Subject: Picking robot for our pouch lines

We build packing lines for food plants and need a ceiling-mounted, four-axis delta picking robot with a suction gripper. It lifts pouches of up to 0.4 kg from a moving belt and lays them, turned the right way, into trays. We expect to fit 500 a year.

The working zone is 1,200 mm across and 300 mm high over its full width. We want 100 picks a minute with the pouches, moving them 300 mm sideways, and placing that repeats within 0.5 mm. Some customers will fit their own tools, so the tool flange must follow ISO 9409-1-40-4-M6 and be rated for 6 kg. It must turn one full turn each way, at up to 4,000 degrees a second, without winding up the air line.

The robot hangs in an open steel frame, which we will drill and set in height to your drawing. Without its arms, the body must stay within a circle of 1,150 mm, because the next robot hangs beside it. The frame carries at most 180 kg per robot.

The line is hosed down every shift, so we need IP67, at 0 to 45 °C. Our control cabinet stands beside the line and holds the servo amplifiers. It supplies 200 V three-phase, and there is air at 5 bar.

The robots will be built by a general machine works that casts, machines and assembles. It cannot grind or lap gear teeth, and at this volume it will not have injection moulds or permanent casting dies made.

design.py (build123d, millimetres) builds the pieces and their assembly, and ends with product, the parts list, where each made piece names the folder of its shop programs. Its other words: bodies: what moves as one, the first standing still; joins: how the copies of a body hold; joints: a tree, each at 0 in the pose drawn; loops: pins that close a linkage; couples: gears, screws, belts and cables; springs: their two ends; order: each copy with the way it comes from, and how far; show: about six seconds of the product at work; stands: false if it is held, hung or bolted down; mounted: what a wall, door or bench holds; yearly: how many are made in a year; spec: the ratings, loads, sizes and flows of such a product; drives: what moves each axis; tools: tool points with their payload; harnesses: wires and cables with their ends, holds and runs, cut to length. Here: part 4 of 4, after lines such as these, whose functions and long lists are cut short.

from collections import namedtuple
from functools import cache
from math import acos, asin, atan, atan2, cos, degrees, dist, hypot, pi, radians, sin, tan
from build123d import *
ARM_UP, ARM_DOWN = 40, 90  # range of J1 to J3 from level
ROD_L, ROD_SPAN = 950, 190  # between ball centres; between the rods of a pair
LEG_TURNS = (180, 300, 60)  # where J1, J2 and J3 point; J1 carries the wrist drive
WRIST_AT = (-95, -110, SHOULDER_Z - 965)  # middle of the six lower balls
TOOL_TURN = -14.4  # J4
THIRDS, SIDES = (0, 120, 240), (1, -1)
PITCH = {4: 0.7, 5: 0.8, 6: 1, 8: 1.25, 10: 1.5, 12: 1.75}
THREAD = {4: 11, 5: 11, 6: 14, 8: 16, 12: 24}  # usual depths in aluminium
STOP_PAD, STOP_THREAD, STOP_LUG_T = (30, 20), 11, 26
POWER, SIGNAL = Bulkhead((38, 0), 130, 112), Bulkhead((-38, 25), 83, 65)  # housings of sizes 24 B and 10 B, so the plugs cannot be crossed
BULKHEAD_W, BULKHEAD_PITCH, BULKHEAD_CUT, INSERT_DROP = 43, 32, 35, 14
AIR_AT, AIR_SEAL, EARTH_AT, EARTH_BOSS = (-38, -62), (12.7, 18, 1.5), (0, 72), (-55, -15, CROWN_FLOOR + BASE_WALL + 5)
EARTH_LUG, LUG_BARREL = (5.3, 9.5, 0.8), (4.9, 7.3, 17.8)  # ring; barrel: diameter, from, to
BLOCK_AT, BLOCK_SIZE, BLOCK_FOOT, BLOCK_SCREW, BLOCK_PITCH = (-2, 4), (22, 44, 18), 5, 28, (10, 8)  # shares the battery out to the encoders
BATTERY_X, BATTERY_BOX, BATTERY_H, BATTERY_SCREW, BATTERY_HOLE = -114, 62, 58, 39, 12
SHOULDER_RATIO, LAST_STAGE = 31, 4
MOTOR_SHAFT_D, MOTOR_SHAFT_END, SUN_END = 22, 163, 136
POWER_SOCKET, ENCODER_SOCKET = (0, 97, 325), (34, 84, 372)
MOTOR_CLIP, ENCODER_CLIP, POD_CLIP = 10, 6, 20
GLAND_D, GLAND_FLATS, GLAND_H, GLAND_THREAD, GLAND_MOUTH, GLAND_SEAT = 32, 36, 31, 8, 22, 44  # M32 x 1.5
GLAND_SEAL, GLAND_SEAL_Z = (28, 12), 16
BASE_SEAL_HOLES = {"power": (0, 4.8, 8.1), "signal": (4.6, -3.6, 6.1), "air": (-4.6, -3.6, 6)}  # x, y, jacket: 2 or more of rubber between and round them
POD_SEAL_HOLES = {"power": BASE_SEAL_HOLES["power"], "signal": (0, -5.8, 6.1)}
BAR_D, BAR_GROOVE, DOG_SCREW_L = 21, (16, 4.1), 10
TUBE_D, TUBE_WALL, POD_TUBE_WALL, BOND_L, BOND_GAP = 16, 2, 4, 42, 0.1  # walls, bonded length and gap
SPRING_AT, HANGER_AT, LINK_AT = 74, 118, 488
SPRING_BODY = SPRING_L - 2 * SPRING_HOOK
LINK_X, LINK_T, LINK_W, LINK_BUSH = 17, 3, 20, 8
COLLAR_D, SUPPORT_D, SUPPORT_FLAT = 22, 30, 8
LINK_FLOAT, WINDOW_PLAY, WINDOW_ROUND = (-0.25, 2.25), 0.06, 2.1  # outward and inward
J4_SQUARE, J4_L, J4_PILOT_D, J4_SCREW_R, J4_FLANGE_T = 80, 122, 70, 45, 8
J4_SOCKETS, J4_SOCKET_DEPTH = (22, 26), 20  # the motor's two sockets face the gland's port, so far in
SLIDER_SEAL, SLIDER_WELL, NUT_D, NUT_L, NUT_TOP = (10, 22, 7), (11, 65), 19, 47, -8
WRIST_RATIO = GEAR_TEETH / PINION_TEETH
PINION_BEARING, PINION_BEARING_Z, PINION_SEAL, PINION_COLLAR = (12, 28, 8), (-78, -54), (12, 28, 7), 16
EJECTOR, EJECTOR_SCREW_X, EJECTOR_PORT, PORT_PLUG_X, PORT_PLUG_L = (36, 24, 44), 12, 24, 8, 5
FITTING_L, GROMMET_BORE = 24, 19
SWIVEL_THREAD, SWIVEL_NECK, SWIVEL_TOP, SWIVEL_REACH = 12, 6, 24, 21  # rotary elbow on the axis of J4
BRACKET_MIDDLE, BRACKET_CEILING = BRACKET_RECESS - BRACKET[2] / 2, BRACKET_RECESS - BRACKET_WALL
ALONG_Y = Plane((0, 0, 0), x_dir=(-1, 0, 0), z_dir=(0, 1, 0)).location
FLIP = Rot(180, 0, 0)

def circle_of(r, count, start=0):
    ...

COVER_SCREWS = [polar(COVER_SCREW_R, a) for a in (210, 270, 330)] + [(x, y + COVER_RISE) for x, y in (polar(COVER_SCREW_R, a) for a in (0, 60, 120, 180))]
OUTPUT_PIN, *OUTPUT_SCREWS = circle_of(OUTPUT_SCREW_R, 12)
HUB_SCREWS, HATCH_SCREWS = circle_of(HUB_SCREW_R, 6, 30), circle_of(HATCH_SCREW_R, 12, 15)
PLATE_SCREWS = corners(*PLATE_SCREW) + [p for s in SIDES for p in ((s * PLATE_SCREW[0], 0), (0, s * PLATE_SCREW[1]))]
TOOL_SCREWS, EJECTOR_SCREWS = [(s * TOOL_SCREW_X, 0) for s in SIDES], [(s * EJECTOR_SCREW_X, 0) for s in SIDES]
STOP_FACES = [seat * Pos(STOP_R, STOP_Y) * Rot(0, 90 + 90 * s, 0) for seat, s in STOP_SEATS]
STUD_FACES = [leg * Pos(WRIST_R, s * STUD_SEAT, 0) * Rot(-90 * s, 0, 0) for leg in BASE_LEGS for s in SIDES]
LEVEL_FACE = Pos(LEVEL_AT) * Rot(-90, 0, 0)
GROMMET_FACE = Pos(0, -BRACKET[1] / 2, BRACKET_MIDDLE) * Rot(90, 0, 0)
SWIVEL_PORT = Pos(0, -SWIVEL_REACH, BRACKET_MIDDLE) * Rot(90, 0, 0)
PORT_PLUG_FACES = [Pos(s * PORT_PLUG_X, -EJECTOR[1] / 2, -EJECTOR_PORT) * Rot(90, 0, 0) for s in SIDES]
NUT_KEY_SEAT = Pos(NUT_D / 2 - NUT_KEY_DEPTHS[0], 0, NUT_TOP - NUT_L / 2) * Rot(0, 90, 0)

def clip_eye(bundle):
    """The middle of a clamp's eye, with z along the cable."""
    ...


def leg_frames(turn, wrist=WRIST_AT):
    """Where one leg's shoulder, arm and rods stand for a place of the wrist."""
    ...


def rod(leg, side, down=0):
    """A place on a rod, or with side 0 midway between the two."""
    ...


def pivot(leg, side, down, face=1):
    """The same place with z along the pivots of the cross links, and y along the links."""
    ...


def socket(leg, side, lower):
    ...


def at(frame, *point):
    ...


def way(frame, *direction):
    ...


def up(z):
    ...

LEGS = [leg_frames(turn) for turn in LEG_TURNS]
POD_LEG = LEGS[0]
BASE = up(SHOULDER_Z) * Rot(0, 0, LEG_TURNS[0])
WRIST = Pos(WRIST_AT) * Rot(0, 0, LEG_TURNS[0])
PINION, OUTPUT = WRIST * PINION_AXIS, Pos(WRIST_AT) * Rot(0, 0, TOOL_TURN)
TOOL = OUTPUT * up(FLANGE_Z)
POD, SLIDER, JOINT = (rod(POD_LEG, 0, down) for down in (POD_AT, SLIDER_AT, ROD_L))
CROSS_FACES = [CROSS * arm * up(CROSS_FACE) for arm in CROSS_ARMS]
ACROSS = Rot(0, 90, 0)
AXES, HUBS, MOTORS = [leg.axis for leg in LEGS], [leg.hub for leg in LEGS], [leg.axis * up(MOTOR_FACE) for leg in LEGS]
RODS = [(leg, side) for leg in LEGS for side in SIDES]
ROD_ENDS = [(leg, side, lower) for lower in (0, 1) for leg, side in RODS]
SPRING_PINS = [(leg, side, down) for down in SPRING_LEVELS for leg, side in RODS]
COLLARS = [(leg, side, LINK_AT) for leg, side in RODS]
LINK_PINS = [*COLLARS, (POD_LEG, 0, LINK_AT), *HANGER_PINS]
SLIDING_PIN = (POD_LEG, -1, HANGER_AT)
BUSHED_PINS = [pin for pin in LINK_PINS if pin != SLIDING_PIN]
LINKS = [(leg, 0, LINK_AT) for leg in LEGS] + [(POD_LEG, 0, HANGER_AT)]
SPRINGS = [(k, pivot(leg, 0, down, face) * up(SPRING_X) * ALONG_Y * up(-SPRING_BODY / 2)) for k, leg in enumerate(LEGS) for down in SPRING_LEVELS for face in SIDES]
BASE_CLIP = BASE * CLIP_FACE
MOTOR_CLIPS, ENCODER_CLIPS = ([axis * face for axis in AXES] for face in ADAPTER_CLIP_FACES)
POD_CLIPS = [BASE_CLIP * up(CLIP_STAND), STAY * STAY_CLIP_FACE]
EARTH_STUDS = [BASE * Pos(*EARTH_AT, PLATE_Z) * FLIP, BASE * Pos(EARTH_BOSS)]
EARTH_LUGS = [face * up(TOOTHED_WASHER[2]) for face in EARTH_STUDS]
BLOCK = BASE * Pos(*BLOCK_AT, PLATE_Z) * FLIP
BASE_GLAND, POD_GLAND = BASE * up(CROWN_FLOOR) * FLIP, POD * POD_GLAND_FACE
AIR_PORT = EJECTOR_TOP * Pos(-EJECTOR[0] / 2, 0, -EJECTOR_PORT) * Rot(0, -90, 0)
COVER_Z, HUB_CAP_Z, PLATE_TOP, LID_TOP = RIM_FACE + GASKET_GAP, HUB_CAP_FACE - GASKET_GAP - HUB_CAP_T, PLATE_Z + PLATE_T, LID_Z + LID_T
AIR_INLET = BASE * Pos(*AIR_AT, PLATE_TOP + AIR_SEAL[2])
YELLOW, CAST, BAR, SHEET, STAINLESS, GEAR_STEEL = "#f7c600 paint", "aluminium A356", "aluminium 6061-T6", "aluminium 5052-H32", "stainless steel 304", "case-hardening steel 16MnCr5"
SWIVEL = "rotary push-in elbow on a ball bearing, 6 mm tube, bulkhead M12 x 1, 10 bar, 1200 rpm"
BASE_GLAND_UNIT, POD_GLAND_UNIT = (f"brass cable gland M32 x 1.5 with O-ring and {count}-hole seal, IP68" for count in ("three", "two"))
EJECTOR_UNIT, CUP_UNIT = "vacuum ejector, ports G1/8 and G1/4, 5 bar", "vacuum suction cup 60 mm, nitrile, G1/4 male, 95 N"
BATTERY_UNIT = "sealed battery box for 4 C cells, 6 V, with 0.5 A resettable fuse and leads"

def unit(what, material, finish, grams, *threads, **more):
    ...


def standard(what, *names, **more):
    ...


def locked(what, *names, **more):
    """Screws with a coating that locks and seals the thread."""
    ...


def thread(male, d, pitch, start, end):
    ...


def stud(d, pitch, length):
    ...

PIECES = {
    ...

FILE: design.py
    "Cartridge circlip": unit("bore circlip DIN 472 28 x 1.2, groove 29.4 x 1.3", "spring steel", "blackened spring steel", 1.8, flexible=True),
    "Lifting eye": unit("eye bolt DIN580 M12, 340 kg, stainless steel A2", STAINLESS, "stainless steel", 163, stud(12, 1.75, 20.5)),
    "Stop pad": unit("polyurethane buffer 30 x 20, 90 Shore A, with stainless M8 insert", "polyurethane rubber", "#dca800 plastic", 25, thread(False, 8, PITCH[8], (0, 0, 0), (0, 0, STOP_THREAD))),
    "Oil plug": unit("taper screw plug DIN906 M10x1, stainless steel A2, hexagon socket 5", STAINLESS, "stainless steel", 3.9, stud(10, 1, 8)),
    "Core plug": unit("taper screw plug DIN906 M16x1.5, steel, hexagon socket 8", "mild steel S235", YELLOW, 13, stud(16, 1.5, 10)),
    "Base gland": unit(BASE_GLAND_UNIT, "brass", "nickel-plated", 135, stud(GLAND_D, 1.5, GLAND_THREAD)), "Base gland seal": unit(BASE_GLAND_UNIT, "nitrile rubber", "black rubber", 7.5),
    "Pod gland": unit(POD_GLAND_UNIT, "brass", YELLOW, 135, stud(GLAND_D, 1.5, GLAND_THREAD)), "Pod gland seal": unit(POD_GLAND_UNIT, "nitrile rubber", "black rubber", 8),
    "Cable clip": unit("cushioned cable clamp for a cable of 10, stainless, M5", STAINLESS, "stainless steel", 6.5),
    "Encoder cable clip": unit("cushioned cable clamp for a cable of 6, stainless, M5", STAINLESS, "stainless steel", 5.1),
    "Pod cable clip": unit("cushioned cable clamp for a bundle of 20, stainless, M5", STAINLESS, "stainless steel", 9.8),
    "Bend sleeve": unit("tapered bend relief sleeve for a bundle of 15, polyurethane, 85 Shore A", "polyurethane rubber", "black rubber", 8.6),
    "Earth lug": unit("crimp ring terminal M5, 1.5-2.5 mm2", "copper, tinned", "tin", 0.85),
    "Toothed washer": unit("serrated lock washer DIN 6798 A 5.3, zinc-plated", "spring steel", "zinc steel", 0.3),
    "Spring washer": unit("spring lock washer DIN 127 B M5, zinc-plated", "spring steel", "zinc steel", 0.36),
    "Distribution block": unit("push-in distribution terminal block, 2 poles of 5 clamps, 0.14 to 1.5 mm2, with screw flanges", "PA6", "grey plastic", 20),
    "Clip spacer": unit("aluminium spacer, plain, M5 x 20", "aluminium", "aluminium", 3),
    "Power connector": unit("heavy-duty bulkhead connector 24 B with two levers, four modules of 4 crimp contacts 40 A 690 V and 4 of 10 A, IP67", "aluminium", "grey paint", 340),
    "Signal connector": unit("heavy-duty bulkhead connector 10 B with two levers, 42 gold crimp contacts, screened, IP67", "aluminium", "grey paint", 190),
    "Air bulkhead": unit("push-in bulkhead union, 6 mm tube, M12 x 1", "brass", "nickel", 24, stud(12, 1, 18)),
    "Battery box": unit(BATTERY_UNIT, "PBT-GF30", "black plastic", 90, thread(False, 4, PITCH[4], (0, 0, BATTERY_H), (0, 0, BATTERY_H - THREAD[4]))),
    "Battery cap": unit(BATTERY_UNIT, "PBT-GF30", "black plastic", 25),
    "Encoder cell": unit("alkaline cell LR14 (C), 1.5 V", "steel can", "steel", 68),
    "Vacuum ejector": unit(EJECTOR_UNIT, "aluminium", "black anodised aluminium", 90, *[thread(False, 4, 0.7, (x, y, 0), (x, y, -10)) for x, y in EJECTOR_SCREWS],
                           *[thread(False, 9.73, 0.907, (s * EJECTOR[0] / 2, 0, -EJECTOR_PORT), (s * (EJECTOR[0] / 2 - 8), 0, -EJECTOR_PORT)) for s in SIDES],
                           *[thread(False, 9.73, 0.907, at(face), at(face, 0, 0, -PORT_PLUG_L)) for face in PORT_PLUG_FACES],
                           thread(False, 13.16, 1.337, (0, 0, -EJECTOR[2]), (0, 0, 12 - EJECTOR[2]))),
    "Silencer": unit("exhaust silencer G1/8, 13 x 62", "porous polyethylene", "#d8404c plastic", 7, stud(9.73, 0.907, 6)),
    "Port plug": unit(EJECTOR_UNIT, "brass", "nickel", 2.7, stud(9.73, 0.907, PORT_PLUG_L)),
    "Air fitting": unit("straight push-in fitting G1/8 with a hexagon of 14, for 6 mm tube, 10 bar", "brass", "nickel", 22, stud(9.73, 0.907, 6)),
    "Swivel elbow": unit(SWIVEL, "brass", "nickel", 36, thread(True, SWIVEL_THREAD, 1, (0, 0, BRACKET_CEILING), (0, 0, SWIVEL_NECK))), "Swivel collet": unit(SWIVEL, "brass", "nickel", 12),
    "Swivel nut": unit("thin lock nut M12 x 1, brass", "brass", "nickel", 4.6, thread(False, SWIVEL_THREAD, 1, (0, 0, 0), (0, 0, 4))),
    "Hose grommet": unit("rubber grommet for a hole of 23 in a wall of 5, bore 19", "nitrile rubber", "black rubber", 1.4),
    "Cup fitting": unit(CUP_UNIT, "brass", "nickel", 23, stud(13.16, 1.337, -9.5)), "Suction cup": unit(CUP_UNIT, "nitrile rubber", "black rubber", 14),
    **standard("ORING 137x2", "Reducer O-ring"), **standard("ORING 147x2", "Adapter O-ring"), **standard("ORING 107x2", "Motor O-ring"),
    **standard("ORING 101x2", "Cap O-ring"), **standard("ORING 32.5x1.5", "Cartridge O-ring"),
    **standard("ORING 18x2", "Box O-ring"), **standard("ORING 9x1", "Joint O-ring"), "Sealing washer": unit("copper sealing washer DIN 7603 A 6 x 10 x 1", "copper", "copper", 0.4),
    **locked("ISO4762 M4x12", "Connector screw", "Cartridge screw", "Block screw", "Stay screw", "Guide screw", finish="stainless steel"),
    **locked("ISO4762 M4x20", "Wrist cap screw", "Ejector screw", finish="stainless steel"), **standard("ISO4762 M4x20", "Box cap screw", finish="stainless steel"),
    **locked("ISO4762 M5x10", "Earth screw", "Clip screw"), **locked("ISO4762 M5x12", "Box foot screw", finish="stainless steel"),
    **standard("ISO4762 M5x12", "Stay clip screw", finish="stainless steel"), **standard("ISO7040 M5", "Stay clip nut", finish="stainless steel"),
    **locked("ISO4762 M4x25", "Pod screw", finish="stainless steel"), **locked("ISO4762 M5x16", "Wrist motor screw", finish="stainless steel"),
    **locked("ISO4762 M5x20", "Plate screw", "Gripper screw", finish="stainless steel"), **locked("ISO4762 M5x30", "Spacer clip screw", finish="stainless steel"),
    **locked("ISO4762 M6x12", "Tool screw", finish="stainless steel"), **locked("ISO4762 M6x20", "Hanger screw", finish="stainless steel"),
    **locked("ISO4762 M6x40", "Draw bolt"), **locked("ISO4762 M6x60", "Reducer screw"), **locked("ISO4762 M8x25", "Motor screw", "Arm screw"),
    **locked("ISO4017 M4x12", "Spacer bolt", finish="stainless steel"), **locked("ISO4017 M5x12", "Hub cap bolt", finish="stainless steel"),
    **locked("ISO4017 M6x20", "Lid bolt", "Cover bolt", finish=YELLOW), **locked("ISO4017 M8x35", "Stop bolt", finish=YELLOW), **standard("ISO4017 M6x10", "Drain bolt", "Level bolt", finish=YELLOW),
    "Bar set screw": unit("dog point set screw ISO 4028 M6 x 10 with thread lock", STAINLESS, "stainless steel", 1.5, stud(6, PITCH[6], DOG_SCREW_L - 3)),
    **standard("ISO2338 8x16", "Arm dowel"), **standard("ISO2338 6x12", "Tool dowel", "Hanger dowel"), **standard("DIN6799 5", "E-clip", finish="stainless steel"),
}


def nth(k, *names, each=1):
    """The k-th lot of copies, counted from 0, of pieces that come so many at a time."""
    return [f"{name}-{k * each + n + 1}" for name in names for n in range(each)]


def one(*names):
    return nth(0, *names)


def every(count, *names):
    return nth(0, *names, each=count)


def end_name(k):
    return f"Pod socket end-{k + 1}" if k < 2 else f"Socket end-{k - 1}"


def tube_name(k):
    return f"Pod rod tube-{k + 1}" if k < 2 else f"Rod tube-{k - 1}"


def link_clips(k):
    return nth(len(SPRING_PINS) + k, "E-clip", each=2)


def plate_name(k, n):
    return f"Cross plate-{2 * k + n + 1}" if k < 3 else f"Pod link plate-{n + 1}"


def plate_bushes(k, n):
    return [f"Pivot bush-{2 * BUSHED_PINS.index(LINK_PINS[pin]) + n + 1}" for pin in LINK_BUSHES[k] if LINK_PINS[pin] != SLIDING_PIN]


def hanger_pin(k):
    return nth(len(SPRING_PINS) + k, "Pivot pin") + nth(k, "Hanger spacer", each=2) + link_clips(len(COLLARS) + 1 + k)


ROD_NAMES = [f"rod {k + 1}{side}" for k in range(3) for side in "ab"]
LINK_NAMES = ["cross link 1", "cross link 2", "cross link 3", "pod link"]
LINK_BUSHES = [(0, 1, 6), (2, 3), (4, 5), (7, 8, 9)]  # which of LINK_PINS each link carries
MOTOR_PARTS = ("motor frame", "stator", "motor front bearing", "motor rear bearing", "brake", "encoder", "encoder board")
BODIES = {"base": one("Base")}
for k in range(3):
    BODIES[f"arm {k + 1}"] = (nth(k, "Upper arm", "Reducer output carrier", "Output bearing inner ring", "Arm dowel", "Hub gasket", "Hub cap", "Core plug", "Elbow bar", "Bar set screw")
                              + nth(k, "Arm screw", each=len(OUTPUT_SCREWS)) + nth(k, "Hub cap bolt", each=len(HUB_SCREWS)))
    BODIES[f"first stage {k + 1}"] = nth(k, "Reducer first stage")
    BODIES[f"rotor {k + 1}"] = nth(k, "Shoulder rotor", "Reducer input pinion", "Draw bolt", "Sealing washer")
for k, name in enumerate(ROD_NAMES):
    BODIES[name] = [tube_name(k)] + nth(k, "Rod collar") + link_clips(k) + (hanger_pin(k) if k < 2 else [])
    for end in (k, k + len(RODS)):
        BODIES[name] += [end_name(end)] + nth(end, "Socket liner", "Pivot pin") + nth(end, "Spring roller", "E-clip", each=2)
for k, name in enumerate(ROD_NAMES[1::2]):  # each spring is hooked to both rods, and is listed with one
    BODIES[name] += nth(k, "Rod spring", each=4)
for k, name in enumerate(LINK_NAMES):
    BODIES[name] = [copy for n in (0, 1) for copy in (plate_name(k, n), *plate_bushes(k, n))] + nth(k, "Plate spacer", each=2) + nth(k, "Spacer bolt", each=4)
BODIES |= {f"link slider {n + 1}": nth(n, "Link slider") for n in (0, 1)}
BODIES |= {
    "pod": one("Pod cover", "Pod nose", "Pod neck", "Neck bearing outer ring", "Pod O-ring", "Pod gland", "Pod gland seal", "Pod seal", "Neck ring", "Pod hanger", "Hanger dowel", *[f"Wrist {part}" for part in MOTOR_PARTS])
    + every(2, "Hanger screw", "Dowel sleeve", "Stay screw") + every(4, "Pod screw", "Wrist motor screw") + hanger_pin(2)
    + one("Cable stay", "Stay clip screw", "Stay clip nut") + nth(1, "Pod cable clip", "Bend sleeve"),
    "shaft support": one("Shaft support", "Support bush") + link_clips(len(COLLARS)),
    "wrist rotor": one("Wrist rotor", "Shaft coupling", "Spline shaft", "Neck bearing inner ring"),
    "outer shaft": one("Sliding hub", "Spline nut", "Spline key", "Spline seal", "Drive tube", "Shaft stub", "Universal joint yoke", "Yoke pin") + every(2, "Joint pin"),
    "joint cross": one("Universal joint cross") + every(4, "Joint needle bearing", "Joint washer", "Joint O-ring"),
    "pinion": one("Pinion shaft", "Bearing spacer", "Pinion circlip") + nth(1, "Universal joint yoke", "Yoke pin") + nth(1, "Joint pin", each=2) + every(2, "Pinion bearing inner ring"),
    "platform": one("Wrist casing", "Wrist cap", "Cap O-ring", "Drain bolt", "Upper oil seal", "Lower oil seal", "Bearing shim", "Mesh shim", "Upper bearing outer ring", "Lower bearing outer ring", "Pinion cartridge",
                    "Cartridge circlip", "Cartridge O-ring", "Pinion oil seal", "Swivel collet", "Level bolt", "Hose guide") + every(2, "Pinion bearing outer ring", "Cartridge screw", "Guide screw")
    + every(6, "Ball stud", "Wrist cap screw") + ["Oil plug-10", "Oil plug-11", "Sealing washer-4", "Sealing washer-5"],
    "flange": one("Output flange shaft", "Gear key", "Bevel ring gear", "Gear circlip", "Upper bearing inner ring", "Lower bearing inner ring", "Tool dowel", "Gripper bracket", "Hose grommet", "Gripper plate",
                  "Swivel elbow", "Swivel nut", "Vacuum ejector", "Silencer", "Air fitting", "Cup fitting", "Suction cup") + every(4, "Tool screw") + every(2, "Gripper screw", "Ejector screw", "Port plug"),
}


def joint(name, parent, child, frame, kind="hinge", **more):
    return {"name": name, "type": kind, "on": parent, "moves": child, "at": at(frame), "axis": way(frame), **more}


def loop(first, second, frame, **more):
    return {"between": [first, second], "at": at(frame), "axis": way(frame), **more}


def trunnions(first, second, frame, half):
    """A pivot that runs in a bearing at each end."""
    return [loop(first, second, frame * up(s * half)) for s in SIDES]


# Each shoulder is given its whole range; the controller also keeps the wrist in the work zone, outside which links can meet
JOINTS, LOOPS, COUPLES, DRIVES = [], [], [], []
for k, leg in enumerate(LEGS):
    axis = f"J{k + 1}"
    JOINTS += [joint(axis, "base", f"arm {k + 1}", leg.axis, range=[round(-ARM_UP - leg.down, 1), round(ARM_DOWN - leg.down, 1)]),
               joint(f"{axis} first stage", "base", f"first stage {k + 1}", leg.axis * up(SUN_END)), joint(f"{axis} rotor", "base", f"rotor {k + 1}", MOTORS[k])]
    COUPLES += [{"follows": f"{axis} first stage", "drive": axis, "ratio": LAST_STAGE, "between": nth(k, "Reducer first stage", "Reducer output carrier"), "unit": True},
                {"follows": f"{axis} rotor", "drive": f"{axis} first stage", "ratio": SHOULDER_RATIO / LAST_STAGE, "between": nth(k, "Reducer input pinion", "Reducer first stage"), "unit": True}]
    DRIVES += [{"joint": axis, "by": nth(k, "Shoulder stator", "Shoulder rotor"), "rated": 185, "peak": 400, "speed": 700, "brake": True}]
JOINTS += [joint(f"elbow {name[4:]}", f"arm {k // 2 + 1}", name, rod(*RODS[k]), "ball") for k, name in enumerate(ROD_NAMES)]
JOINTS += [joint("platform ball", ROD_NAMES[0], "platform", rod(*RODS[0], ROD_L), "ball")]
LOOPS += [loop(ROD_NAMES[k], "platform", rod(*RODS[k], ROD_L), type="ball") for k in range(1, len(RODS))]
for k, (leg, _, down) in enumerate(LINKS):
    JOINTS += [joint(f"{LINK_NAMES[k]} pivot", ROD_NAMES[2 * k % 6], LINK_NAMES[k], pivot(leg, 1, down))]
for k, leg in enumerate(LEGS):
    LOOPS += trunnions(LINK_NAMES[k], ROD_NAMES[2 * k + 1], pivot(leg, -1, LINK_AT), LINK_X + LINK_T / 2)
for n, face in enumerate(SIDES):
    place = pivot(*SLIDING_PIN, face) * up(LINK_X + LINK_T / 2)
    JOINTS += [joint(f"link slide {n + 1}", "pod link", f"link slider {n + 1}", place * ALONG_Y, "slide", range=list(LINK_FLOAT))]
    LOOPS += [loop(f"link slider {n + 1}", ROD_NAMES[1], place)]
JOINTS += [joint("pod pivot", "pod link", "pod", pivot(POD_LEG, 0, HANGER_AT)),
           joint("support pivot", "cross link 1", "shaft support", pivot(POD_LEG, 0, LINK_AT)),
           joint("J4", "platform", "flange", TOOL, range=[-360 - TOOL_TURN, 360 - TOOL_TURN]),
           joint("J4 pinion", "platform", "pinion", PINION * up(PINION_BEARING_Z[1])),
           joint("lower yoke pivot", "pinion", "joint cross", PINION * ALONG_Y),
           joint("upper yoke pivot", "joint cross", "outer shaft", JOINT * ACROSS),
           joint("shaft slide", "outer shaft", "wrist rotor", SLIDER * up(NUT_TOP - NUT_L / 2), "slide", range=[-7, 58], comes_out=True)]
LOOPS += trunnions("pod", "wrist rotor", POD * up(J4_L / 2), J4_L / 2 - 6) + trunnions("shaft support", "pod", rod(POD_LEG, 0, LINK_AT), SUPPORT_FLAT / 2)
COUPLES += [{"follows": "J4 pinion", "drive": "J4", "ratio": -WRIST_RATIO, "between": one("Pinion shaft", "Bevel ring gear")}]
# The controller knows the bend from J1 to J3: it takes the joint's angle error out of J4, and lowers J4's speed from 25 degrees of bend on.
# The correction takes 4.9 N m at peak (the motor gives 7.5) at 25 degrees and 4000 deg/s, and the same at 50 degrees and 1700 deg/s;
# J4 is at full speed for under half of a pick cycle, which makes 2.4 N m rms.
DRIVES += [{"joint": "J4", "by": one("Wrist stator", "Wrist rotor"), "rated": 9, "peak": 25, "speed": 4000, "brake": True}]


# ---- Order of assembly


def step(copies, frame=None, travel=0, **more):
    """Copies come in along the z of a frame; with a negative travel, from its -z."""
    return {"put": copies, **({"from": way(frame, 0, 0, travel), "travel": abs(travel)} if travel else {}), **more}


def group(name, *steps):
    return {"group": name, "steps": list(steps)}


def stop_steps(k):
    face = BASE * STOP_FACES[k]
    return [step(nth(k, "Stop bolt"), path=[[-38 * v for v in way(face)], [-30 * v for v in way(AXES[k // 2])], [0, 0, -340]]), step(nth(k, "Stop pad"), face, 15)]


def shoulder_steps(k):
    axis, arm = AXES[k], LEGS[k].arm
    reducer = ("Reducer case", "Reducer output carrier", "Reducer first stage", "Output bearing outer ring", "Output bearing inner ring", "Output oil seal")
    return [
        group(f"reducer {k + 1}", step(nth(k, *reducer)), step(nth(k, "Reducer O-ring"), axis, -100), step(nth(k, "Adapter O-ring"), axis, 20), step(nth(k, "Motor adapter"), axis, 30),
              step(nth(k, "Input oil seal") + nth(k, "Oil plug", each=3), axis, 30), step(nth(k, "Cable clip", "Encoder cable clip"), MOTOR_CLIPS[k], 20),
              step(nth(k, "Clip screw") + nth(k + 3, "Clip screw"), MOTOR_CLIPS[k], 30)),
        step([f"@reducer {k + 1}"], axis, 330), step(nth(k, "Reducer screw", each=8), axis, 110), step(nth(k, "Sealant bead"), in_place="poured"),
        group(f"motor {k + 1}", step(nth(k, "Shoulder rotor", *[f"Shoulder {part}" for part in MOTOR_PARTS])), step(nth(k, "Motor O-ring"), axis, -50),
              step(nth(k, "Reducer input pinion"), axis, -50), step(nth(k, "Sealing washer"), axis, -10), step(nth(k, "Draw bolt"), axis, -50)),
        step([f"@motor {k + 1}"], axis, 240), step(nth(k, "Motor screw", each=4), axis, 230),
        group(f"arm {k + 1}", step(nth(k, "Upper arm")), step(nth(k, "Core plug"), arm, 20), step(nth(k, "Elbow bar"), axis, 180), step(nth(k, "Bar set screw"), arm, -20)),
        step(nth(k, "Arm dowel"), axis, -20),
        step([f"@arm {k + 1}"], path=[[-14 * v for v in way(axis)], [-300 * v for v in way(axis, 1, 0.5, 0)]]),
        step(nth(k, "Arm screw", each=len(OUTPUT_SCREWS)), path=[[-110 * v for v in way(axis)], [0, 0, -200]]),
        *[step(nth(k, name), path=[[-4 * v for v in way(axis)], [0, 0, -240]]) for name in ("Hub gasket", "Hub cap")], step(nth(k, "Hub cap bolt", each=6), axis, -15)]


def wrist_steps():
    return group(
        "wrist", step(one("Wrist casing")), step(one("Bearing shim"), WRIST, -120),
        group("output shaft", step(one("Output flange shaft")), step(one("Gear key"), OUTPUT * ACROSS, 20), step(one("Bevel ring gear"), WRIST, 100), step(one("Gear circlip"), WRIST, 90),
              step(one("Upper bearing outer ring", "Upper bearing inner ring"), WRIST, 30), step(one("Lower bearing outer ring", "Lower bearing inner ring"), WRIST, -30)),
        step(["@output shaft"], WRIST, -130),
        group("wrist cap", step(one("Wrist cap")), step(one("Cap O-ring"), WRIST, 15), step(one("Mesh shim"), WRIST, 20), step(one("Lower oil seal"), WRIST, -15)),
        step(["@wrist cap"], WRIST, -40), step(["Sealing washer-4"], WRIST, -20),
        step(every(6, "Wrist cap screw") + one("Drain bolt"), WRIST, -35), step(one("Upper oil seal") + ["Oil plug-10", "Oil plug-11"], WRIST, 25),
        *[step([copy], WRIST * LEVEL_FACE, 30) for copy in ("Sealing washer-5", "Level bolt-1")], step(one("Hose guide"), WRIST, 85), step(every(2, "Guide screw"), WRIST, 20),
        group("pinion", step(one("Pinion cartridge")), step(one("Pinion bearing outer ring", "Pinion bearing inner ring"), PINION, 60), step(one("Pinion shaft"), PINION, -80),
              step(one("Bearing spacer"), PINION, 60), step(nth(1, "Pinion bearing outer ring", "Pinion bearing inner ring"), PINION, 50), step(one("Pinion circlip", "Cartridge circlip"), PINION, 40),
              step(one("Pinion oil seal"), PINION, 30), step(one("Cartridge O-ring"), PINION, -60)),
        step(["@pinion"], PINION, 110), step(every(2, "Cartridge screw"), PINION, 70),
        *[step(nth(k, "Ball stud"), WRIST * face, 20) for k, face in enumerate(STUD_FACES)],
        group("universal joint", step(one("Universal joint cross")),
              *[step(nth(k, name), face, 12) for k, face in enumerate(CROSS_FACES) for name in ("Joint needle bearing", "Joint washer", "Joint O-ring")],
              step(nth(0, "Universal joint yoke"), JOINT, 25), *[step(nth(k, "Joint pin"), CROSS_FACES[k], 20) for k in (0, 1)],
              step(nth(1, "Universal joint yoke"), PINION, -25), *[step(nth(k, "Joint pin"), CROSS_FACES[k], 20) for k in (2, 3)]),
        step(["@universal joint"], PINION, 50), step(["Yoke pin-2"], PINION * ACROSS, 30))


def rod_steps(k):
    """A rod cures in a jig: two master balls set its length and face its cups one way, and forks take the pins and the collar's pivots."""
    frame, steps = rod(*RODS[k]), []
    for end, travel in ((k, 50), (k + len(RODS), -50)):
        steps += [step([end_name(end)], frame, travel), step(nth(end, "Socket liner"), socket(*ROD_ENDS[end]) * ALONG_Y, 20), step(nth(end, "Pivot pin"), frame * ACROSS, 40)]
        for n, face in enumerate(SIDES):
            pin = pivot(*SPRING_PINS[end], face)
            steps += [step(nth(2 * end + n, "Spring roller"), pin, 20), step(nth(2 * end + n, "E-clip"), pin * ACROSS, -12)]
    if k < 2:
        steps += [step(hanger_pin(k)[:1], frame * ACROSS, 40)]
    return [group(ROD_NAMES[k], step([tube_name(k)]), step(nth(k, "Rod collar"), frame, 420), *steps), step([f"@{ROD_NAMES[k]}"], socket(*ROD_ENDS[k]) * ALONG_Y, -14)]


def spring_steps(*springs):
    return [step(nth(n, "Rod spring"), SPRINGS[n][1] * ALONG_Y, 30) for n in springs]


def link_steps(k):
    steps = []
    for n, face in enumerate(SIDES):
        frame, plate = pivot(*LINKS[k], face), 2 * k + n
        bench = [step([plate_name(k, n)]), step(plate_bushes(k, n), frame, -10)]
        bolts = step(nth(plate, "Spacer bolt", each=2), frame, 20)
        if k == 3:
            steps += [step([f"Hanger spacer-{2 * pin + n + 1}" for pin in range(3)], frame, 20), step(nth(n, "Link slider"), frame, 20)]
        if n == 0:
            bench += [step(nth(k, "Plate spacer", each=2), frame, -10), bolts]
        steps += [group(f"cross plate {plate + 1}", *bench), step([f"@cross plate {plate + 1}"], frame, 45), *[bolts] * n,
                  step([link_clips(pin)[n] for pin in LINK_BUSHES[k]], frame * ACROSS, -12)]
    return steps


def pod_steps():
    """A collet on its free end draws the spline shaft through the neck's bearing, against a tube that backs the inner ring.
    The seal goes in after that, over a thin sleeve that keeps its lip off the races."""
    return [
        group("pod", step(one("Pod nose")), step(every(2, "Dowel sleeve"), POD, 10), step(one("Pod O-ring"), POD, 10),
              group("pod neck", step(one("Pod neck")), step(one("Neck bearing outer ring", "Neck bearing inner ring"), POD, -20),
                    group("shaft support", step(one("Shaft support")), step(one("Support bush"), POD, 20)), step(["@shaft support"], POD, 100), step(one("Neck ring"), POD, 30)),
              step(["@pod neck"], POD, -25),
              group("wrist motor", step(one("Wrist rotor", *[f"Wrist {part}" for part in MOTOR_PARTS])), step(one("Shaft coupling"), POD, -25), step(one("Spline shaft"), POD, -25)),
              step(["@wrist motor"], POD, 250), step(every(4, "Wrist motor screw"), POD, 160), step(one("Pod seal"), POD, -80), step(one("Pod cover"), POD, 150),
              step(every(4, "Pod screw"), POD, 190), step(one("Hanger dowel"), POD, 15), step(one("Pod hanger"), POD, 20), step(every(2, "Hanger screw"), POD, 90),
              step(hanger_pin(2)[:1], POD * ACROSS, 40),
              group("outer shaft", step(one("Drive tube")), step(one("Sliding hub"), JOINT, 20), step(one("Shaft stub"), JOINT, -20),
                    group("spline nut", step(one("Spline nut")), step(one("Spline key"), SLIDER * NUT_KEY_SEAT, 10)), step(["@spline nut"], SLIDER, 62), step(one("Spline seal"), SLIDER, 15)),
              step(["@outer shaft"], POD, -67)),
        step(["@pod"], path=[[14 * v for v in way(POD)], [150 * v for v in way(POD, 1, 0, 0)]]), step(one("Yoke pin"), JOINT * ALONG_Y, 25)]


def earth_steps(k, travel):
    return [step(nth(k, name), EARTH_STUDS[k], travel) for name in ("Toothed washer", "Earth lug", "Spring washer", "Earth screw")]


def flex_cable_steps():
    """The cable comes with its glands and sleeves threaded on. Its plugs go in through the two ports, which the glands then shut."""
    clamps = [group(f"cable clamp {k + 1}", step(nth(k, "Bend sleeve")), step(nth(k, "Pod cable clip"), clip * ALONG_Y, 70)) for k, clip in enumerate(POD_CLIPS)]
    return [step(one("Base gland", "Base gland seal"), BASE_GLAND, 20), step(one("Pod gland", "Pod gland seal"), POD_GLAND, 20),
            step(one("Clip spacer"), BASE_CLIP, 10), clamps[0], step(["@cable clamp 1"], BASE_CLIP, 10), step(one("Spacer clip screw"), BASE_CLIP, 35),
            step(one("Cable stay"), POD_GLAND, 60), step(every(2, "Stay screw"), POD, 15),
            clamps[1], step(["@cable clamp 2"], POD_CLIPS[1], 20), step(one("Stay clip screw"), POD_CLIPS[1], 40), step(one("Stay clip nut"), POD_CLIPS[1], -15)]


ORDER = [
    step(one("Base")), step(every(3, "Lifting eye"), BASE, 30),
    *[s for k in range(len(STOP_FACES)) for s in stop_steps(k)],
    *[s for k in range(3) for s in shoulder_steps(k)],
    # The wrist stands on the mastering stand, and each pair of rods gets its springs and its cross link before the next is begun.
    *rod_steps(2), wrist_steps(), step(["@wrist"], socket(*ROD_ENDS[2]) * ALONG_Y, 14), *rod_steps(3), *spring_steps(4, 5, 6, 7), *link_steps(1),
    *rod_steps(4), *rod_steps(5), *spring_steps(8, 9, 10, 11), *link_steps(2),
    *rod_steps(0), *rod_steps(1), *spring_steps(0, 1, 3), *pod_steps(), *spring_steps(2), *link_steps(3), *link_steps(0),
    *earth_steps(1, 140), *flex_cable_steps(),
    step(one("Lid gasket"), BASE, 20), step(one("Lid"), BASE, 20), step(every(12, "Lid bolt"), BASE, 30), step(one("Box O-ring"), BASE, 10), step(one("Battery box"), BASE, 20),
    step(every(2, "Box foot screw"), BASE, 75), step(one("Plate gasket"), BASE, 80),
    group("connector plate", step(one("Connector plate")), step(one("Power connector", "Signal connector", "Bulkhead seal"), BASE, 30), step(one("Air bulkhead"), BASE, 30),
          step(every(8, "Connector screw"), BASE, 55), step(one("Distribution block"), BLOCK, 20), step(every(2, "Block screw"), BLOCK, 30), *earth_steps(0, 20)),
    step(["@connector plate"], BASE, 90), step(every(len(PLATE_SCREWS), "Plate screw"), BASE, 90), step(every(4, "Encoder cell"), BASE, 60), step(one("Battery cap"), BASE, 20),
    step(one("Box cap screw"), BASE, 25),
    group("bracket", step(one("Gripper bracket")), step(one("Swivel elbow", "Swivel collet"), TOOL, -60), step(one("Swivel nut"), TOOL, 30)),
    step(one("Tool dowel"), TOOL, -15), step(["@bracket"], TOOL, -35), step(every(4, "Tool screw"), TOOL, -50), step(one("Hose grommet"), TOOL * GROMMET_FACE, 12),
    group("suction head", step(one("Vacuum ejector") + every(2, "Port plug")), step(one("Air fitting"), AIR_PORT, 15), step(one("Cup fitting", "Suction cup"), TOOL, -15),
          step(one("Gripper plate"), TOOL, 10), step(every(2, "Ejector screw"), TOOL, 25)),
    step(["@suction head"], TOOL, -15), step(every(2, "Gripper screw"), TOOL, -25), step(one("Silencer"), AIR_PORT, -15),
    *[s for k, axis in enumerate(AXES) for s in (step(nth(k, "Cover gasket"), axis, 220), step(nth(k, "Motor cover"), axis, 220), step(nth(k, "Cover bolt", each=len(COVER_SCREWS)), axis, 30))],
]

PRESSED = [
    *[(f"Socket liner-{k + 1}", end_name(k)) for k in range(len(ROD_ENDS))], *[(f"Pivot pin-{k + 1}", end_name(k)) for k in range(len(ROD_ENDS))],
    *[(hanger_pin(k)[0], holder) for k, holder in enumerate((end_name(0), end_name(1), "Pod hanger-1"))],
    *[(bush, plate_name(k, n)) for k in range(len(LINKS)) for n in (0, 1) for bush in plate_bushes(k, n)],
    *[pair for k in range(4) for pair in ((f"Joint needle bearing-{k + 1}", "Universal joint cross-1"), (f"Joint pin-{k + 1}", f"Universal joint yoke-{k // 2 + 1}"))],
    *[nth(k, *pair) for k in range(3) for pair in (("Input oil seal", "Motor adapter"), ("Arm dowel", "Reducer output carrier"))],
    *[(f"Pinion bearing {ring} ring-{n}", holder) for n in (1, 2) for ring, holder in (("inner", "Pinion shaft-1"), ("outer", "Pinion cartridge-1"))],
    one("Pod seal", "Pod neck"), one("Spline seal", "Sliding hub"), one("Pinion oil seal", "Pinion cartridge"), one("Upper oil seal", "Wrist casing"), one("Lower oil seal", "Wrist cap"),
    one("Pod neck", "Pod nose"), one("Neck ring", "Pod neck"), one("Support bush", "Shaft support"), one("Hanger dowel", "Pod cover"), *[(sleeve, "Pod nose-1") for sleeve in every(2, "Dowel sleeve")],
    one("Neck bearing outer ring", "Pod neck"), one("Neck bearing inner ring", "Spline shaft"), one("Bevel ring gear", "Output flange shaft"), one("Lower bearing outer ring", "Wrist cap"),
    one("Upper bearing inner ring", "Output flange shaft"), one("Lower bearing inner ring", "Output flange shaft"), one("Tool dowel", "Output flange shaft"),
    one("Yoke pin", "Shaft stub"), ("Yoke pin-2", "Pinion shaft-1")]
BONDED = [(piece, tube_name(k)) for k in range(len(RODS)) for piece in (end_name(k), end_name(k + len(RODS)), f"Rod collar-{k + 1}")]
BONDED += [nth(k, "Elbow bar", "Upper arm") for k in range(3)] + [one("Spline nut", "Sliding hub")]  # retaining compound takes up the play; heat lets it go
BONDED += [nth(k, "Sealant bead", "Reducer case") for k in range(3)]
WELDED = [one("Sliding hub", "Drive tube"), one("Shaft stub", "Drive tube")]
CLAMPED = [one("Shaft coupling", "Wrist rotor"), one("Shaft coupling", "Spline shaft"), *[nth(k, "Pod cable clip", "Bend sleeve") for k in range(len(POD_CLIPS))]]

# ---- Wiring. The controller stands in a cabinet of its own, so every rail ends at the two connectors on the lid.
#   Motor power, 200 V three-phase from the cabinet's four servo amplifiers, on contacts of 40 A: 9.5 A (20.5 at peak) to each of J1 to J3 (1.5 mm2),
#   5.5 A (13 at peak) to J4 (0.75 mm2).
#   Brakes, 24 V from the cabinet's brake outputs: 0.9 A to each shoulder, 0.4 A to J4; two cores of each motor cable.
#   Encoders, 5 V 0.2 A and a twisted serial pair from each amplifier's feedback input; 6 V from the battery box keeps their counts.
#   The two battery cores of each encoder cable end on the distribution block, where every wire has a clamp of its own.
#   Screens: each motor and each encoder has a screened cable of its own. The drain wire has a contact in the connector on the lid;
#   at the motor the braid is clamped in the plug's shell (J1 to J3), or the drain wire goes on through a pin of each plug (J4).
#   J4's flexing cable is a spare part: it plugs into two fixed leads in the base, and into the motor through the port of the pod's gland.
#   Earth: one wire to the connector plate, one to the base casting, and a core to each motor.
#   The stop buttons on the cabinet and the pendant cut motor power and the brake rail, and the brakes close by their springs.
#   Air, 5 bar from a valve outside the robot, through the bulkhead union, the hollow wrist and the swivel to the ejector.
#   Everything that ends on the connector plate has a service loop, so that the plate lifts 65 off the lid.

ENCODER_CORES = (("5V", "red", 0.2), ("0V", "black", 0.2), ("RD+", "green", 0.02), ("RD-", "yellow", 0.02), ("BAT+", "orange", 0.001), ("BAT-", "brown", 0.001))
INSERT_Z, OPEN_BASE = PLATE_TOP - INSERT_DROP, "Earth screw-2"  # the harnesses are laid before the lid goes on
POWER_WAYS, SIGNAL_WAYS = (36, 12, -12, -36), (23, 8, -8, -23)  # where the cables of J1 to J4 enter the connectors
TIE_PITCH, HOSE_R = 120, TUBE_D / 2 + 3.1
HOSE_TIES = [300 + n * TIE_PITCH for n in range(5)]
PAIR_DEPTH = 35  # the plug pairs of J4 stand so far over the base gland's seat, on the cables that it grips
MOTOR_LEADS, ENCODER_LEADS = (420, 500, 460), (400, 350, 410)  # cut lengths from the connector plate to the clips
HOSE = {"kind": "blue PU hose 6x4", "d": 6}


def motor_cores(amps, brake):
    return (("U", "black", amps), ("V", "brown", amps), ("W", "grey", amps), ("PE", "green-yellow", 0), ("BK+", "white", brake), ("BK-", "blue", brake))


def net(axis, name):
    return name if name in ("PE", "BAT+", "BAT-") else f"{axis} {name}"


def end(copy, by, frame, **more):
    return {"on": copy, "by": by, "at": at(frame), "out": way(frame), "row": way(frame, 0, 1, 0), **more}


def inline(by, frame, amps, mate):
    """One half of a plug pair in the base."""
    return {"body": "base", "by": by, "at": at(frame), "out": way(frame), "row": way(frame, 0, 1, 0), "amps": amps, "mates": mate}


def insert(size, y):
    return BASE * Pos(*size.at, INSERT_Z) * Pos(0, y) * FLIP


def contacts(copy, frame, amps):
    return end(copy, "ferrule", frame, amps=amps, pins={str(n + 1): at(frame, x, y, 0) for n, (x, y) in enumerate([*circle_of(5, 6), (0, 0)])})


def power_end(k):
    return contacts("Power connector-1", insert(POWER, POWER_WAYS[k]), 40)

def block_end(k):
    frame = BLOCK * Pos(0, (k - 2) * BLOCK_PITCH[1], BLOCK_SIZE[2])
    return end("Distribution block-1", "spring", frame, pins={str(n + 1): at(frame, s * BLOCK_PITCH[0] / 2, 0, 0) for n, s in enumerate(SIDES)})


def hold(frame, **how):
    return {**how, "at": at(frame), "along": way(frame)}


def clip_hold(copy, frame, bundle, **more):
    return hold(frame * clip_eye(bundle), by=copy, **more)


def cable(kind, start, finish, axis, cores, screen="7"):
    line = "signal" if cores is ENCODER_CORES else "power"
    return {"kind": kind + ", twisted pairs" * (line == "signal"), "from": start, "to": finish,
            "cores": [[net(axis, name), str(n + 1), str(n + 1), *rest] for n, (name, *rest) in enumerate(cores)] + [[f"{axis} {line} screen", "7", screen, "screen", 0]]}


def encoder_harness(k, name, far_end, run, screen, **more):
    """The jacket ends under the connector plate, where the cores part for the connector and the distribution block."""
    axis, jacket = f"J{k + 1}", insert(SIGNAL, SIGNAL_WAYS[k]) * Pos(14, 0, 70)
    return {
        "name": name, "after": OPEN_BASE, **more,
        "ends": {"signal": contacts("Signal connector-1", insert(SIGNAL, SIGNAL_WAYS[k]), 10), "battery": block_end(k), "jacket": hold(jacket, by="strip"), "plug": far_end},
        "runs": [{"via": ["signal", 70, "jacket"], "cover": "twisted"}, ["battery", 70, "jacket"], ["jacket", *run, "plug"]],
        "wires": [[net(axis, core), f"jacket.{n + 1}", {"BAT+": "battery.1", "BAT-": "battery.2"}.get(core, f"signal.{n + 1}"), f"0.25 mm2 PTFE {colour}", amps]
                  for n, (core, colour, amps) in enumerate([*ENCODER_CORES, ("signal screen", "violet", 0)])],
        "cables": [cable("6x0.25 screened cable", "jacket", "plug", axis, ENCODER_CORES, screen)]}


def shoulder_harnesses(k):
    axis, frame = f"J{k + 1}", AXES[k]
    motor = {
        "name": f"{axis} motor", "after": OPEN_BASE,
        "ends": {"power": power_end(k), "plug": end(f"Shoulder motor frame-{k + 1}", "M23 8", frame * Pos(POWER_SOCKET) * FLIP)},
        "holds": {"clip": clip_hold(f"Cable clip-{k + 1}", MOTOR_CLIPS[k], MOTOR_CLIP)},
        "runs": [["power", MOTOR_LEADS[k], at(frame, 70, 255, 75), at(frame, 5, 175, 112), "clip", 70, "plug"]],
        "cables": [cable("6x1.5 screened cable", "power", "plug", axis, motor_cores(9.5, 0.9), "shell")]}
    return [motor, encoder_harness(k, f"{axis} encoder", end(f"Shoulder encoder-{k + 1}", "M12 8", frame * Pos(ENCODER_SOCKET) * FLIP),
                                   [ENCODER_LEADS[k], at(frame, 80, 235, 80), at(frame, 35, 170, 120), "clip", 142], "shell",
                                   holds={"clip": clip_hold(f"Encoder cable clip-{k + 1}", ENCODER_CLIPS[k], ENCODER_CLIP)})]


def wrist_harnesses():
    far, power = rod(POD_LEG, -1), motor_cores(5.5, 0.4)
    ends = {"air": end("Air bulkhead-1", "fitting", AIR_INLET * up(-18) * FLIP), "swivel": end("Swivel collet-1", "fitting", TOOL * up(SWIVEL_TOP))}
    holds = {"Base fork": hold(BASE_GLAND * up(75)), "Pod fork": hold(POD_GLAND * Pos(-5, 0, 70) * Rot(0, -14, 0)),
             "Base clip": clip_hold("Bend sleeve-1", POD_CLIPS[0], POD_CLIP, after="Spacer clip screw-1"), "Pod clip": clip_hold("Bend sleeve-2", POD_CLIPS[1], POD_CLIP, after="Stay clip nut-1"),
             **{f"tie {n + 1}": hold(far * Pos(0, -HOSE_R, -down) * FLIP, tie=tube_name(1)) for n, down in enumerate(HOSE_TIES)}}

    def taut(first, second):
        return [first, round(1.003 * dist(holds[first]["at"], holds[second]["at"]), 1), second]

    runs = [["air", 265, at(BASE, -85, -40, 275), "Base air seal"], {"via": ["Base fork", 170, "Base clip"], "cover": "white ties"},
            {"via": ["Base clip", 1000, at(BASE, 246, -150, -10), at(BASE, 420, -178, -20), at(BASE, 540, -190, -35), at(BASE, 680, -160, -70), at(BASE, 730, -50, -140), "Pod clip"], "cover": "grey sleeve"},
            {"via": taut("Pod clip", "Pod fork"), "cover": "white ties"},
            ["Pod fork", 260, "tie 1", TIE_PITCH, "tie 2", TIE_PITCH + 2, "tie 3", TIE_PITCH, "tie 4", TIE_PITCH, "tie 5", 435, at(WRIST, 45, -40, 75), at(WRIST, 0, 0, 15), "swivel"]]
    for place, gland, lines in (("Base", BASE_GLAND, BASE_SEAL_HOLES), ("Pod", POD_GLAND, POD_SEAL_HOLES)):
        for line, (x, y, _) in lines.items():
            holds[f"{place} {line} seal"] = hold(gland * Pos(x, y, GLAND_SEAL_Z + GLAND_SEAL[1] / 2), by=f"{place} gland seal-1", after=f"{place} gland-1")
            runs += [taut(f"{place} fork", f"{place} {line} seal")]
    cables, mates = [{**HOSE, "from": "air", "to": "swivel"}], {}
    for line, cores, size, plug, amps, tail in (("power", power, 0.75, "Mini-Fit 2x4", 13, 31), ("signal", ENCODER_CORES, 0.25, "Micro-Fit 2x4", 5, 34)):
        pair, mouth = (gland * Pos(*lines[line][:2], -depth) * Rot(0, 0, 90) for gland, lines, depth in ((BASE_GLAND, BASE_SEAL_HOLES, PAIR_DEPTH), (POD_GLAND, POD_SEAL_HOLES, J4_SOCKET_DEPTH)))
        ends |= {f"base {line}": inline(plug, pair, amps, f"J4 {line} lead.plug"), f"pod {line}": end("Wrist motor frame-1", plug, mouth, amps=amps)}
        mates[line] = inline(plug, pair * Rot(0, 180, 0), amps, f"J4 flex cable.base {line}")
        runs += [[f"base {line}", tail + PAIR_DEPTH - J4_SOCKET_DEPTH, f"Base {line} seal"], [f"pod {line}", tail, f"Pod {line} seal"]]
        cables += [cable(f"6x{size} screened robot cable", f"base {line}", f"pod {line}", "J4", cores)]
    return [
        {"name": "J4 flex cable", "after": OPEN_BASE, "ends": ends, "holds": holds, "runs": runs, "cables": cables},
        {"name": "J4 power lead", "after": OPEN_BASE, "ends": {"power": power_end(3), "plug": mates["power"]},
         "runs": [["power", 370, at(BASE, 75, -50, 240), at(BASE, 110, -20, 265), at(BASE, 50, 0, 295), "plug"]], "cables": [cable("6x0.75 screened cable", "power", "plug", "J4", power)]},
        encoder_harness(3, "J4 signal lead", mates["signal"], [280, at(BASE, -60, 20, 225), at(BASE, -90, 45, 260), at(BASE, -40, 30, 290)], "7")]


def gripper_hose():
    return {
        "name": "Gripper air",
        "ends": {"swivel": end("Swivel elbow-1", "fitting", TOOL * SWIVEL_PORT), "ejector": end("Air fitting-1", "fitting", AIR_PORT * up(FITTING_L))},
        "runs": [["swivel", 245, at(TOOL, 0, -50, -25), at(TOOL, 0, -58, -62), at(TOOL, -20, -50, -105), at(TOOL, -65, -30, -118), at(TOOL, -78, -5, -82), "ejector"]],
        "cables": [{**HOSE, "from": "swivel", "to": "ejector"}]}


def battery_harness():
    """The box's two leads drop through the lid into the distribution block, so that the counts last with the cabinet unplugged."""
    return {
        "name": "Battery", "after": "Battery box-1",
        "ends": {"box": end("Battery box-1", "lead", BASE * Pos(BATTERY_X, 0, LID_TOP) * FLIP), "block": block_end(len(SIGNAL_WAYS))},
        "runs": [{"via": ["box", 230, at(BASE, -110, -15, INSERT_Z - 55), at(BASE, -50, -25, INSERT_Z - 85), "block"], "cover": "twisted"}],
        "wires": [[name, f"box.{pole}", f"block.{pole}", f"AWG24 {colour}", 0.004] for name, pole, colour in (("BAT+", 1, "red"), ("BAT-", 2, "black"))]}


def earth_harness(name, k, *run):
    """From one of the two earth terminals of the power connector to a lug, on bare metal between a toothed and a spring washer."""
    d, _, reach = LUG_BARREL
    return {"name": name, "after": f"Earth screw-{k + 1}",
            "ends": {"stud": end(f"Earth screw-{k + 1}", "ring M5", EARTH_LUGS[k] * Pos(0, reach, d / 2 - 0.4) * ALONG_Y, drawn=f"Earth lug-{k + 1}"),
                     "power": end("Power connector-1", "ferrule", insert(POWER, SIDES[k] * (POWER.cut / 2 - 6)))},
            "runs": [["stud", *run, "power"]], "wires": [["PE", "stud.1", "power.1", "2.5 mm2 green-yellow"]]}


HARNESSES = [
    *[harness for k in range(3) for harness in shoulder_harnesses(k)], *wrist_harnesses(), gripper_hose(), battery_harness(),
    earth_harness("Plate earth", 0, 115, at(BASE, 3, 38, INSERT_Z - 17), at(BASE, 20, 50, INSERT_Z - 42)),
    earth_harness("Base earth", 1, 300, at(BASE, -30, 45, EARTH_BOSS[2] + 10), at(BASE, 50, 10, EARTH_BOSS[2] + 20))]


def move(x, y, lift, turn, seconds):
    """Takes the cup to x, y and so high over the pick plane."""
    arms = {f"J{k + 1}": round(leg_frames(a, (x, y, WRIST_AT[2] + lift)).down - LEGS[k].down, 1) for k, a in enumerate(LEG_TURNS)}
    return {"move": {**arms, "J4": turn}, "seconds": seconds}


PICK, PLACE, NEXT_PICK, LIFT = WRIST_AT[:2], (330, 160), (-180, 280), 150
SHOW = [move(*PICK, LIFT, 0, 0.6), move(*PLACE, LIFT, 190, 1.1), move(*PLACE, 5, 190, 0.5), move(*PLACE, LIFT, 190, 0.5),
        move(*NEXT_PICK, LIFT, -180, 1.3), move(*NEXT_PICK, 5, -180, 0.5), move(*NEXT_PICK, LIFT, -180, 0.5), move(*PICK, LIFT, 0, 0.9), move(*PICK, 0, 0, 0.5)]


product = {
    "name": "Four-axis delta picking robot",
    "yearly": 500,
    "pieces": PIECES,
    "bodies": BODIES,
    "joins": [[*pair, how] for pairs, how in ((PRESSED, "press"), (BONDED, "glue"), (WELDED, "weld"), (CLAMPED, "clamp")) for pair in pairs],
    "joints": JOINTS,
    "loops": LOOPS,
    "couples": COUPLES,
    "drives": DRIVES,
    "springs": [{"copy": f"Rod spring-{n + 1}", "from": [ROD_NAMES[2 * k + 1], at(place)], "to": [ROD_NAMES[2 * k], at(place, 0, 0, SPRING_BODY)]} for n, (k, place) in enumerate(SPRINGS)],
    "tools": [{"on": "Output flange shaft-1", "at": at(TOOL), "payload_kg": 6}],
    "harnesses": HARNESSES,
    "order": ORDER,
    "show": SHOW,
    "stands": False,
    "mounted": ["Base-1"],
    "spec": {"grams": 160700, "volts": 200, "watts": 2500, "ip": 67, "celsius": [0, 45],  # about 160 kg, an estimate, and the gripper
             "flows": [{"of": "air", "bar": 5, "in": at(BASE, *AIR_AT, PLATE_TOP + 5), "out": at(AIR_PORT), "bore": 4}]},
}
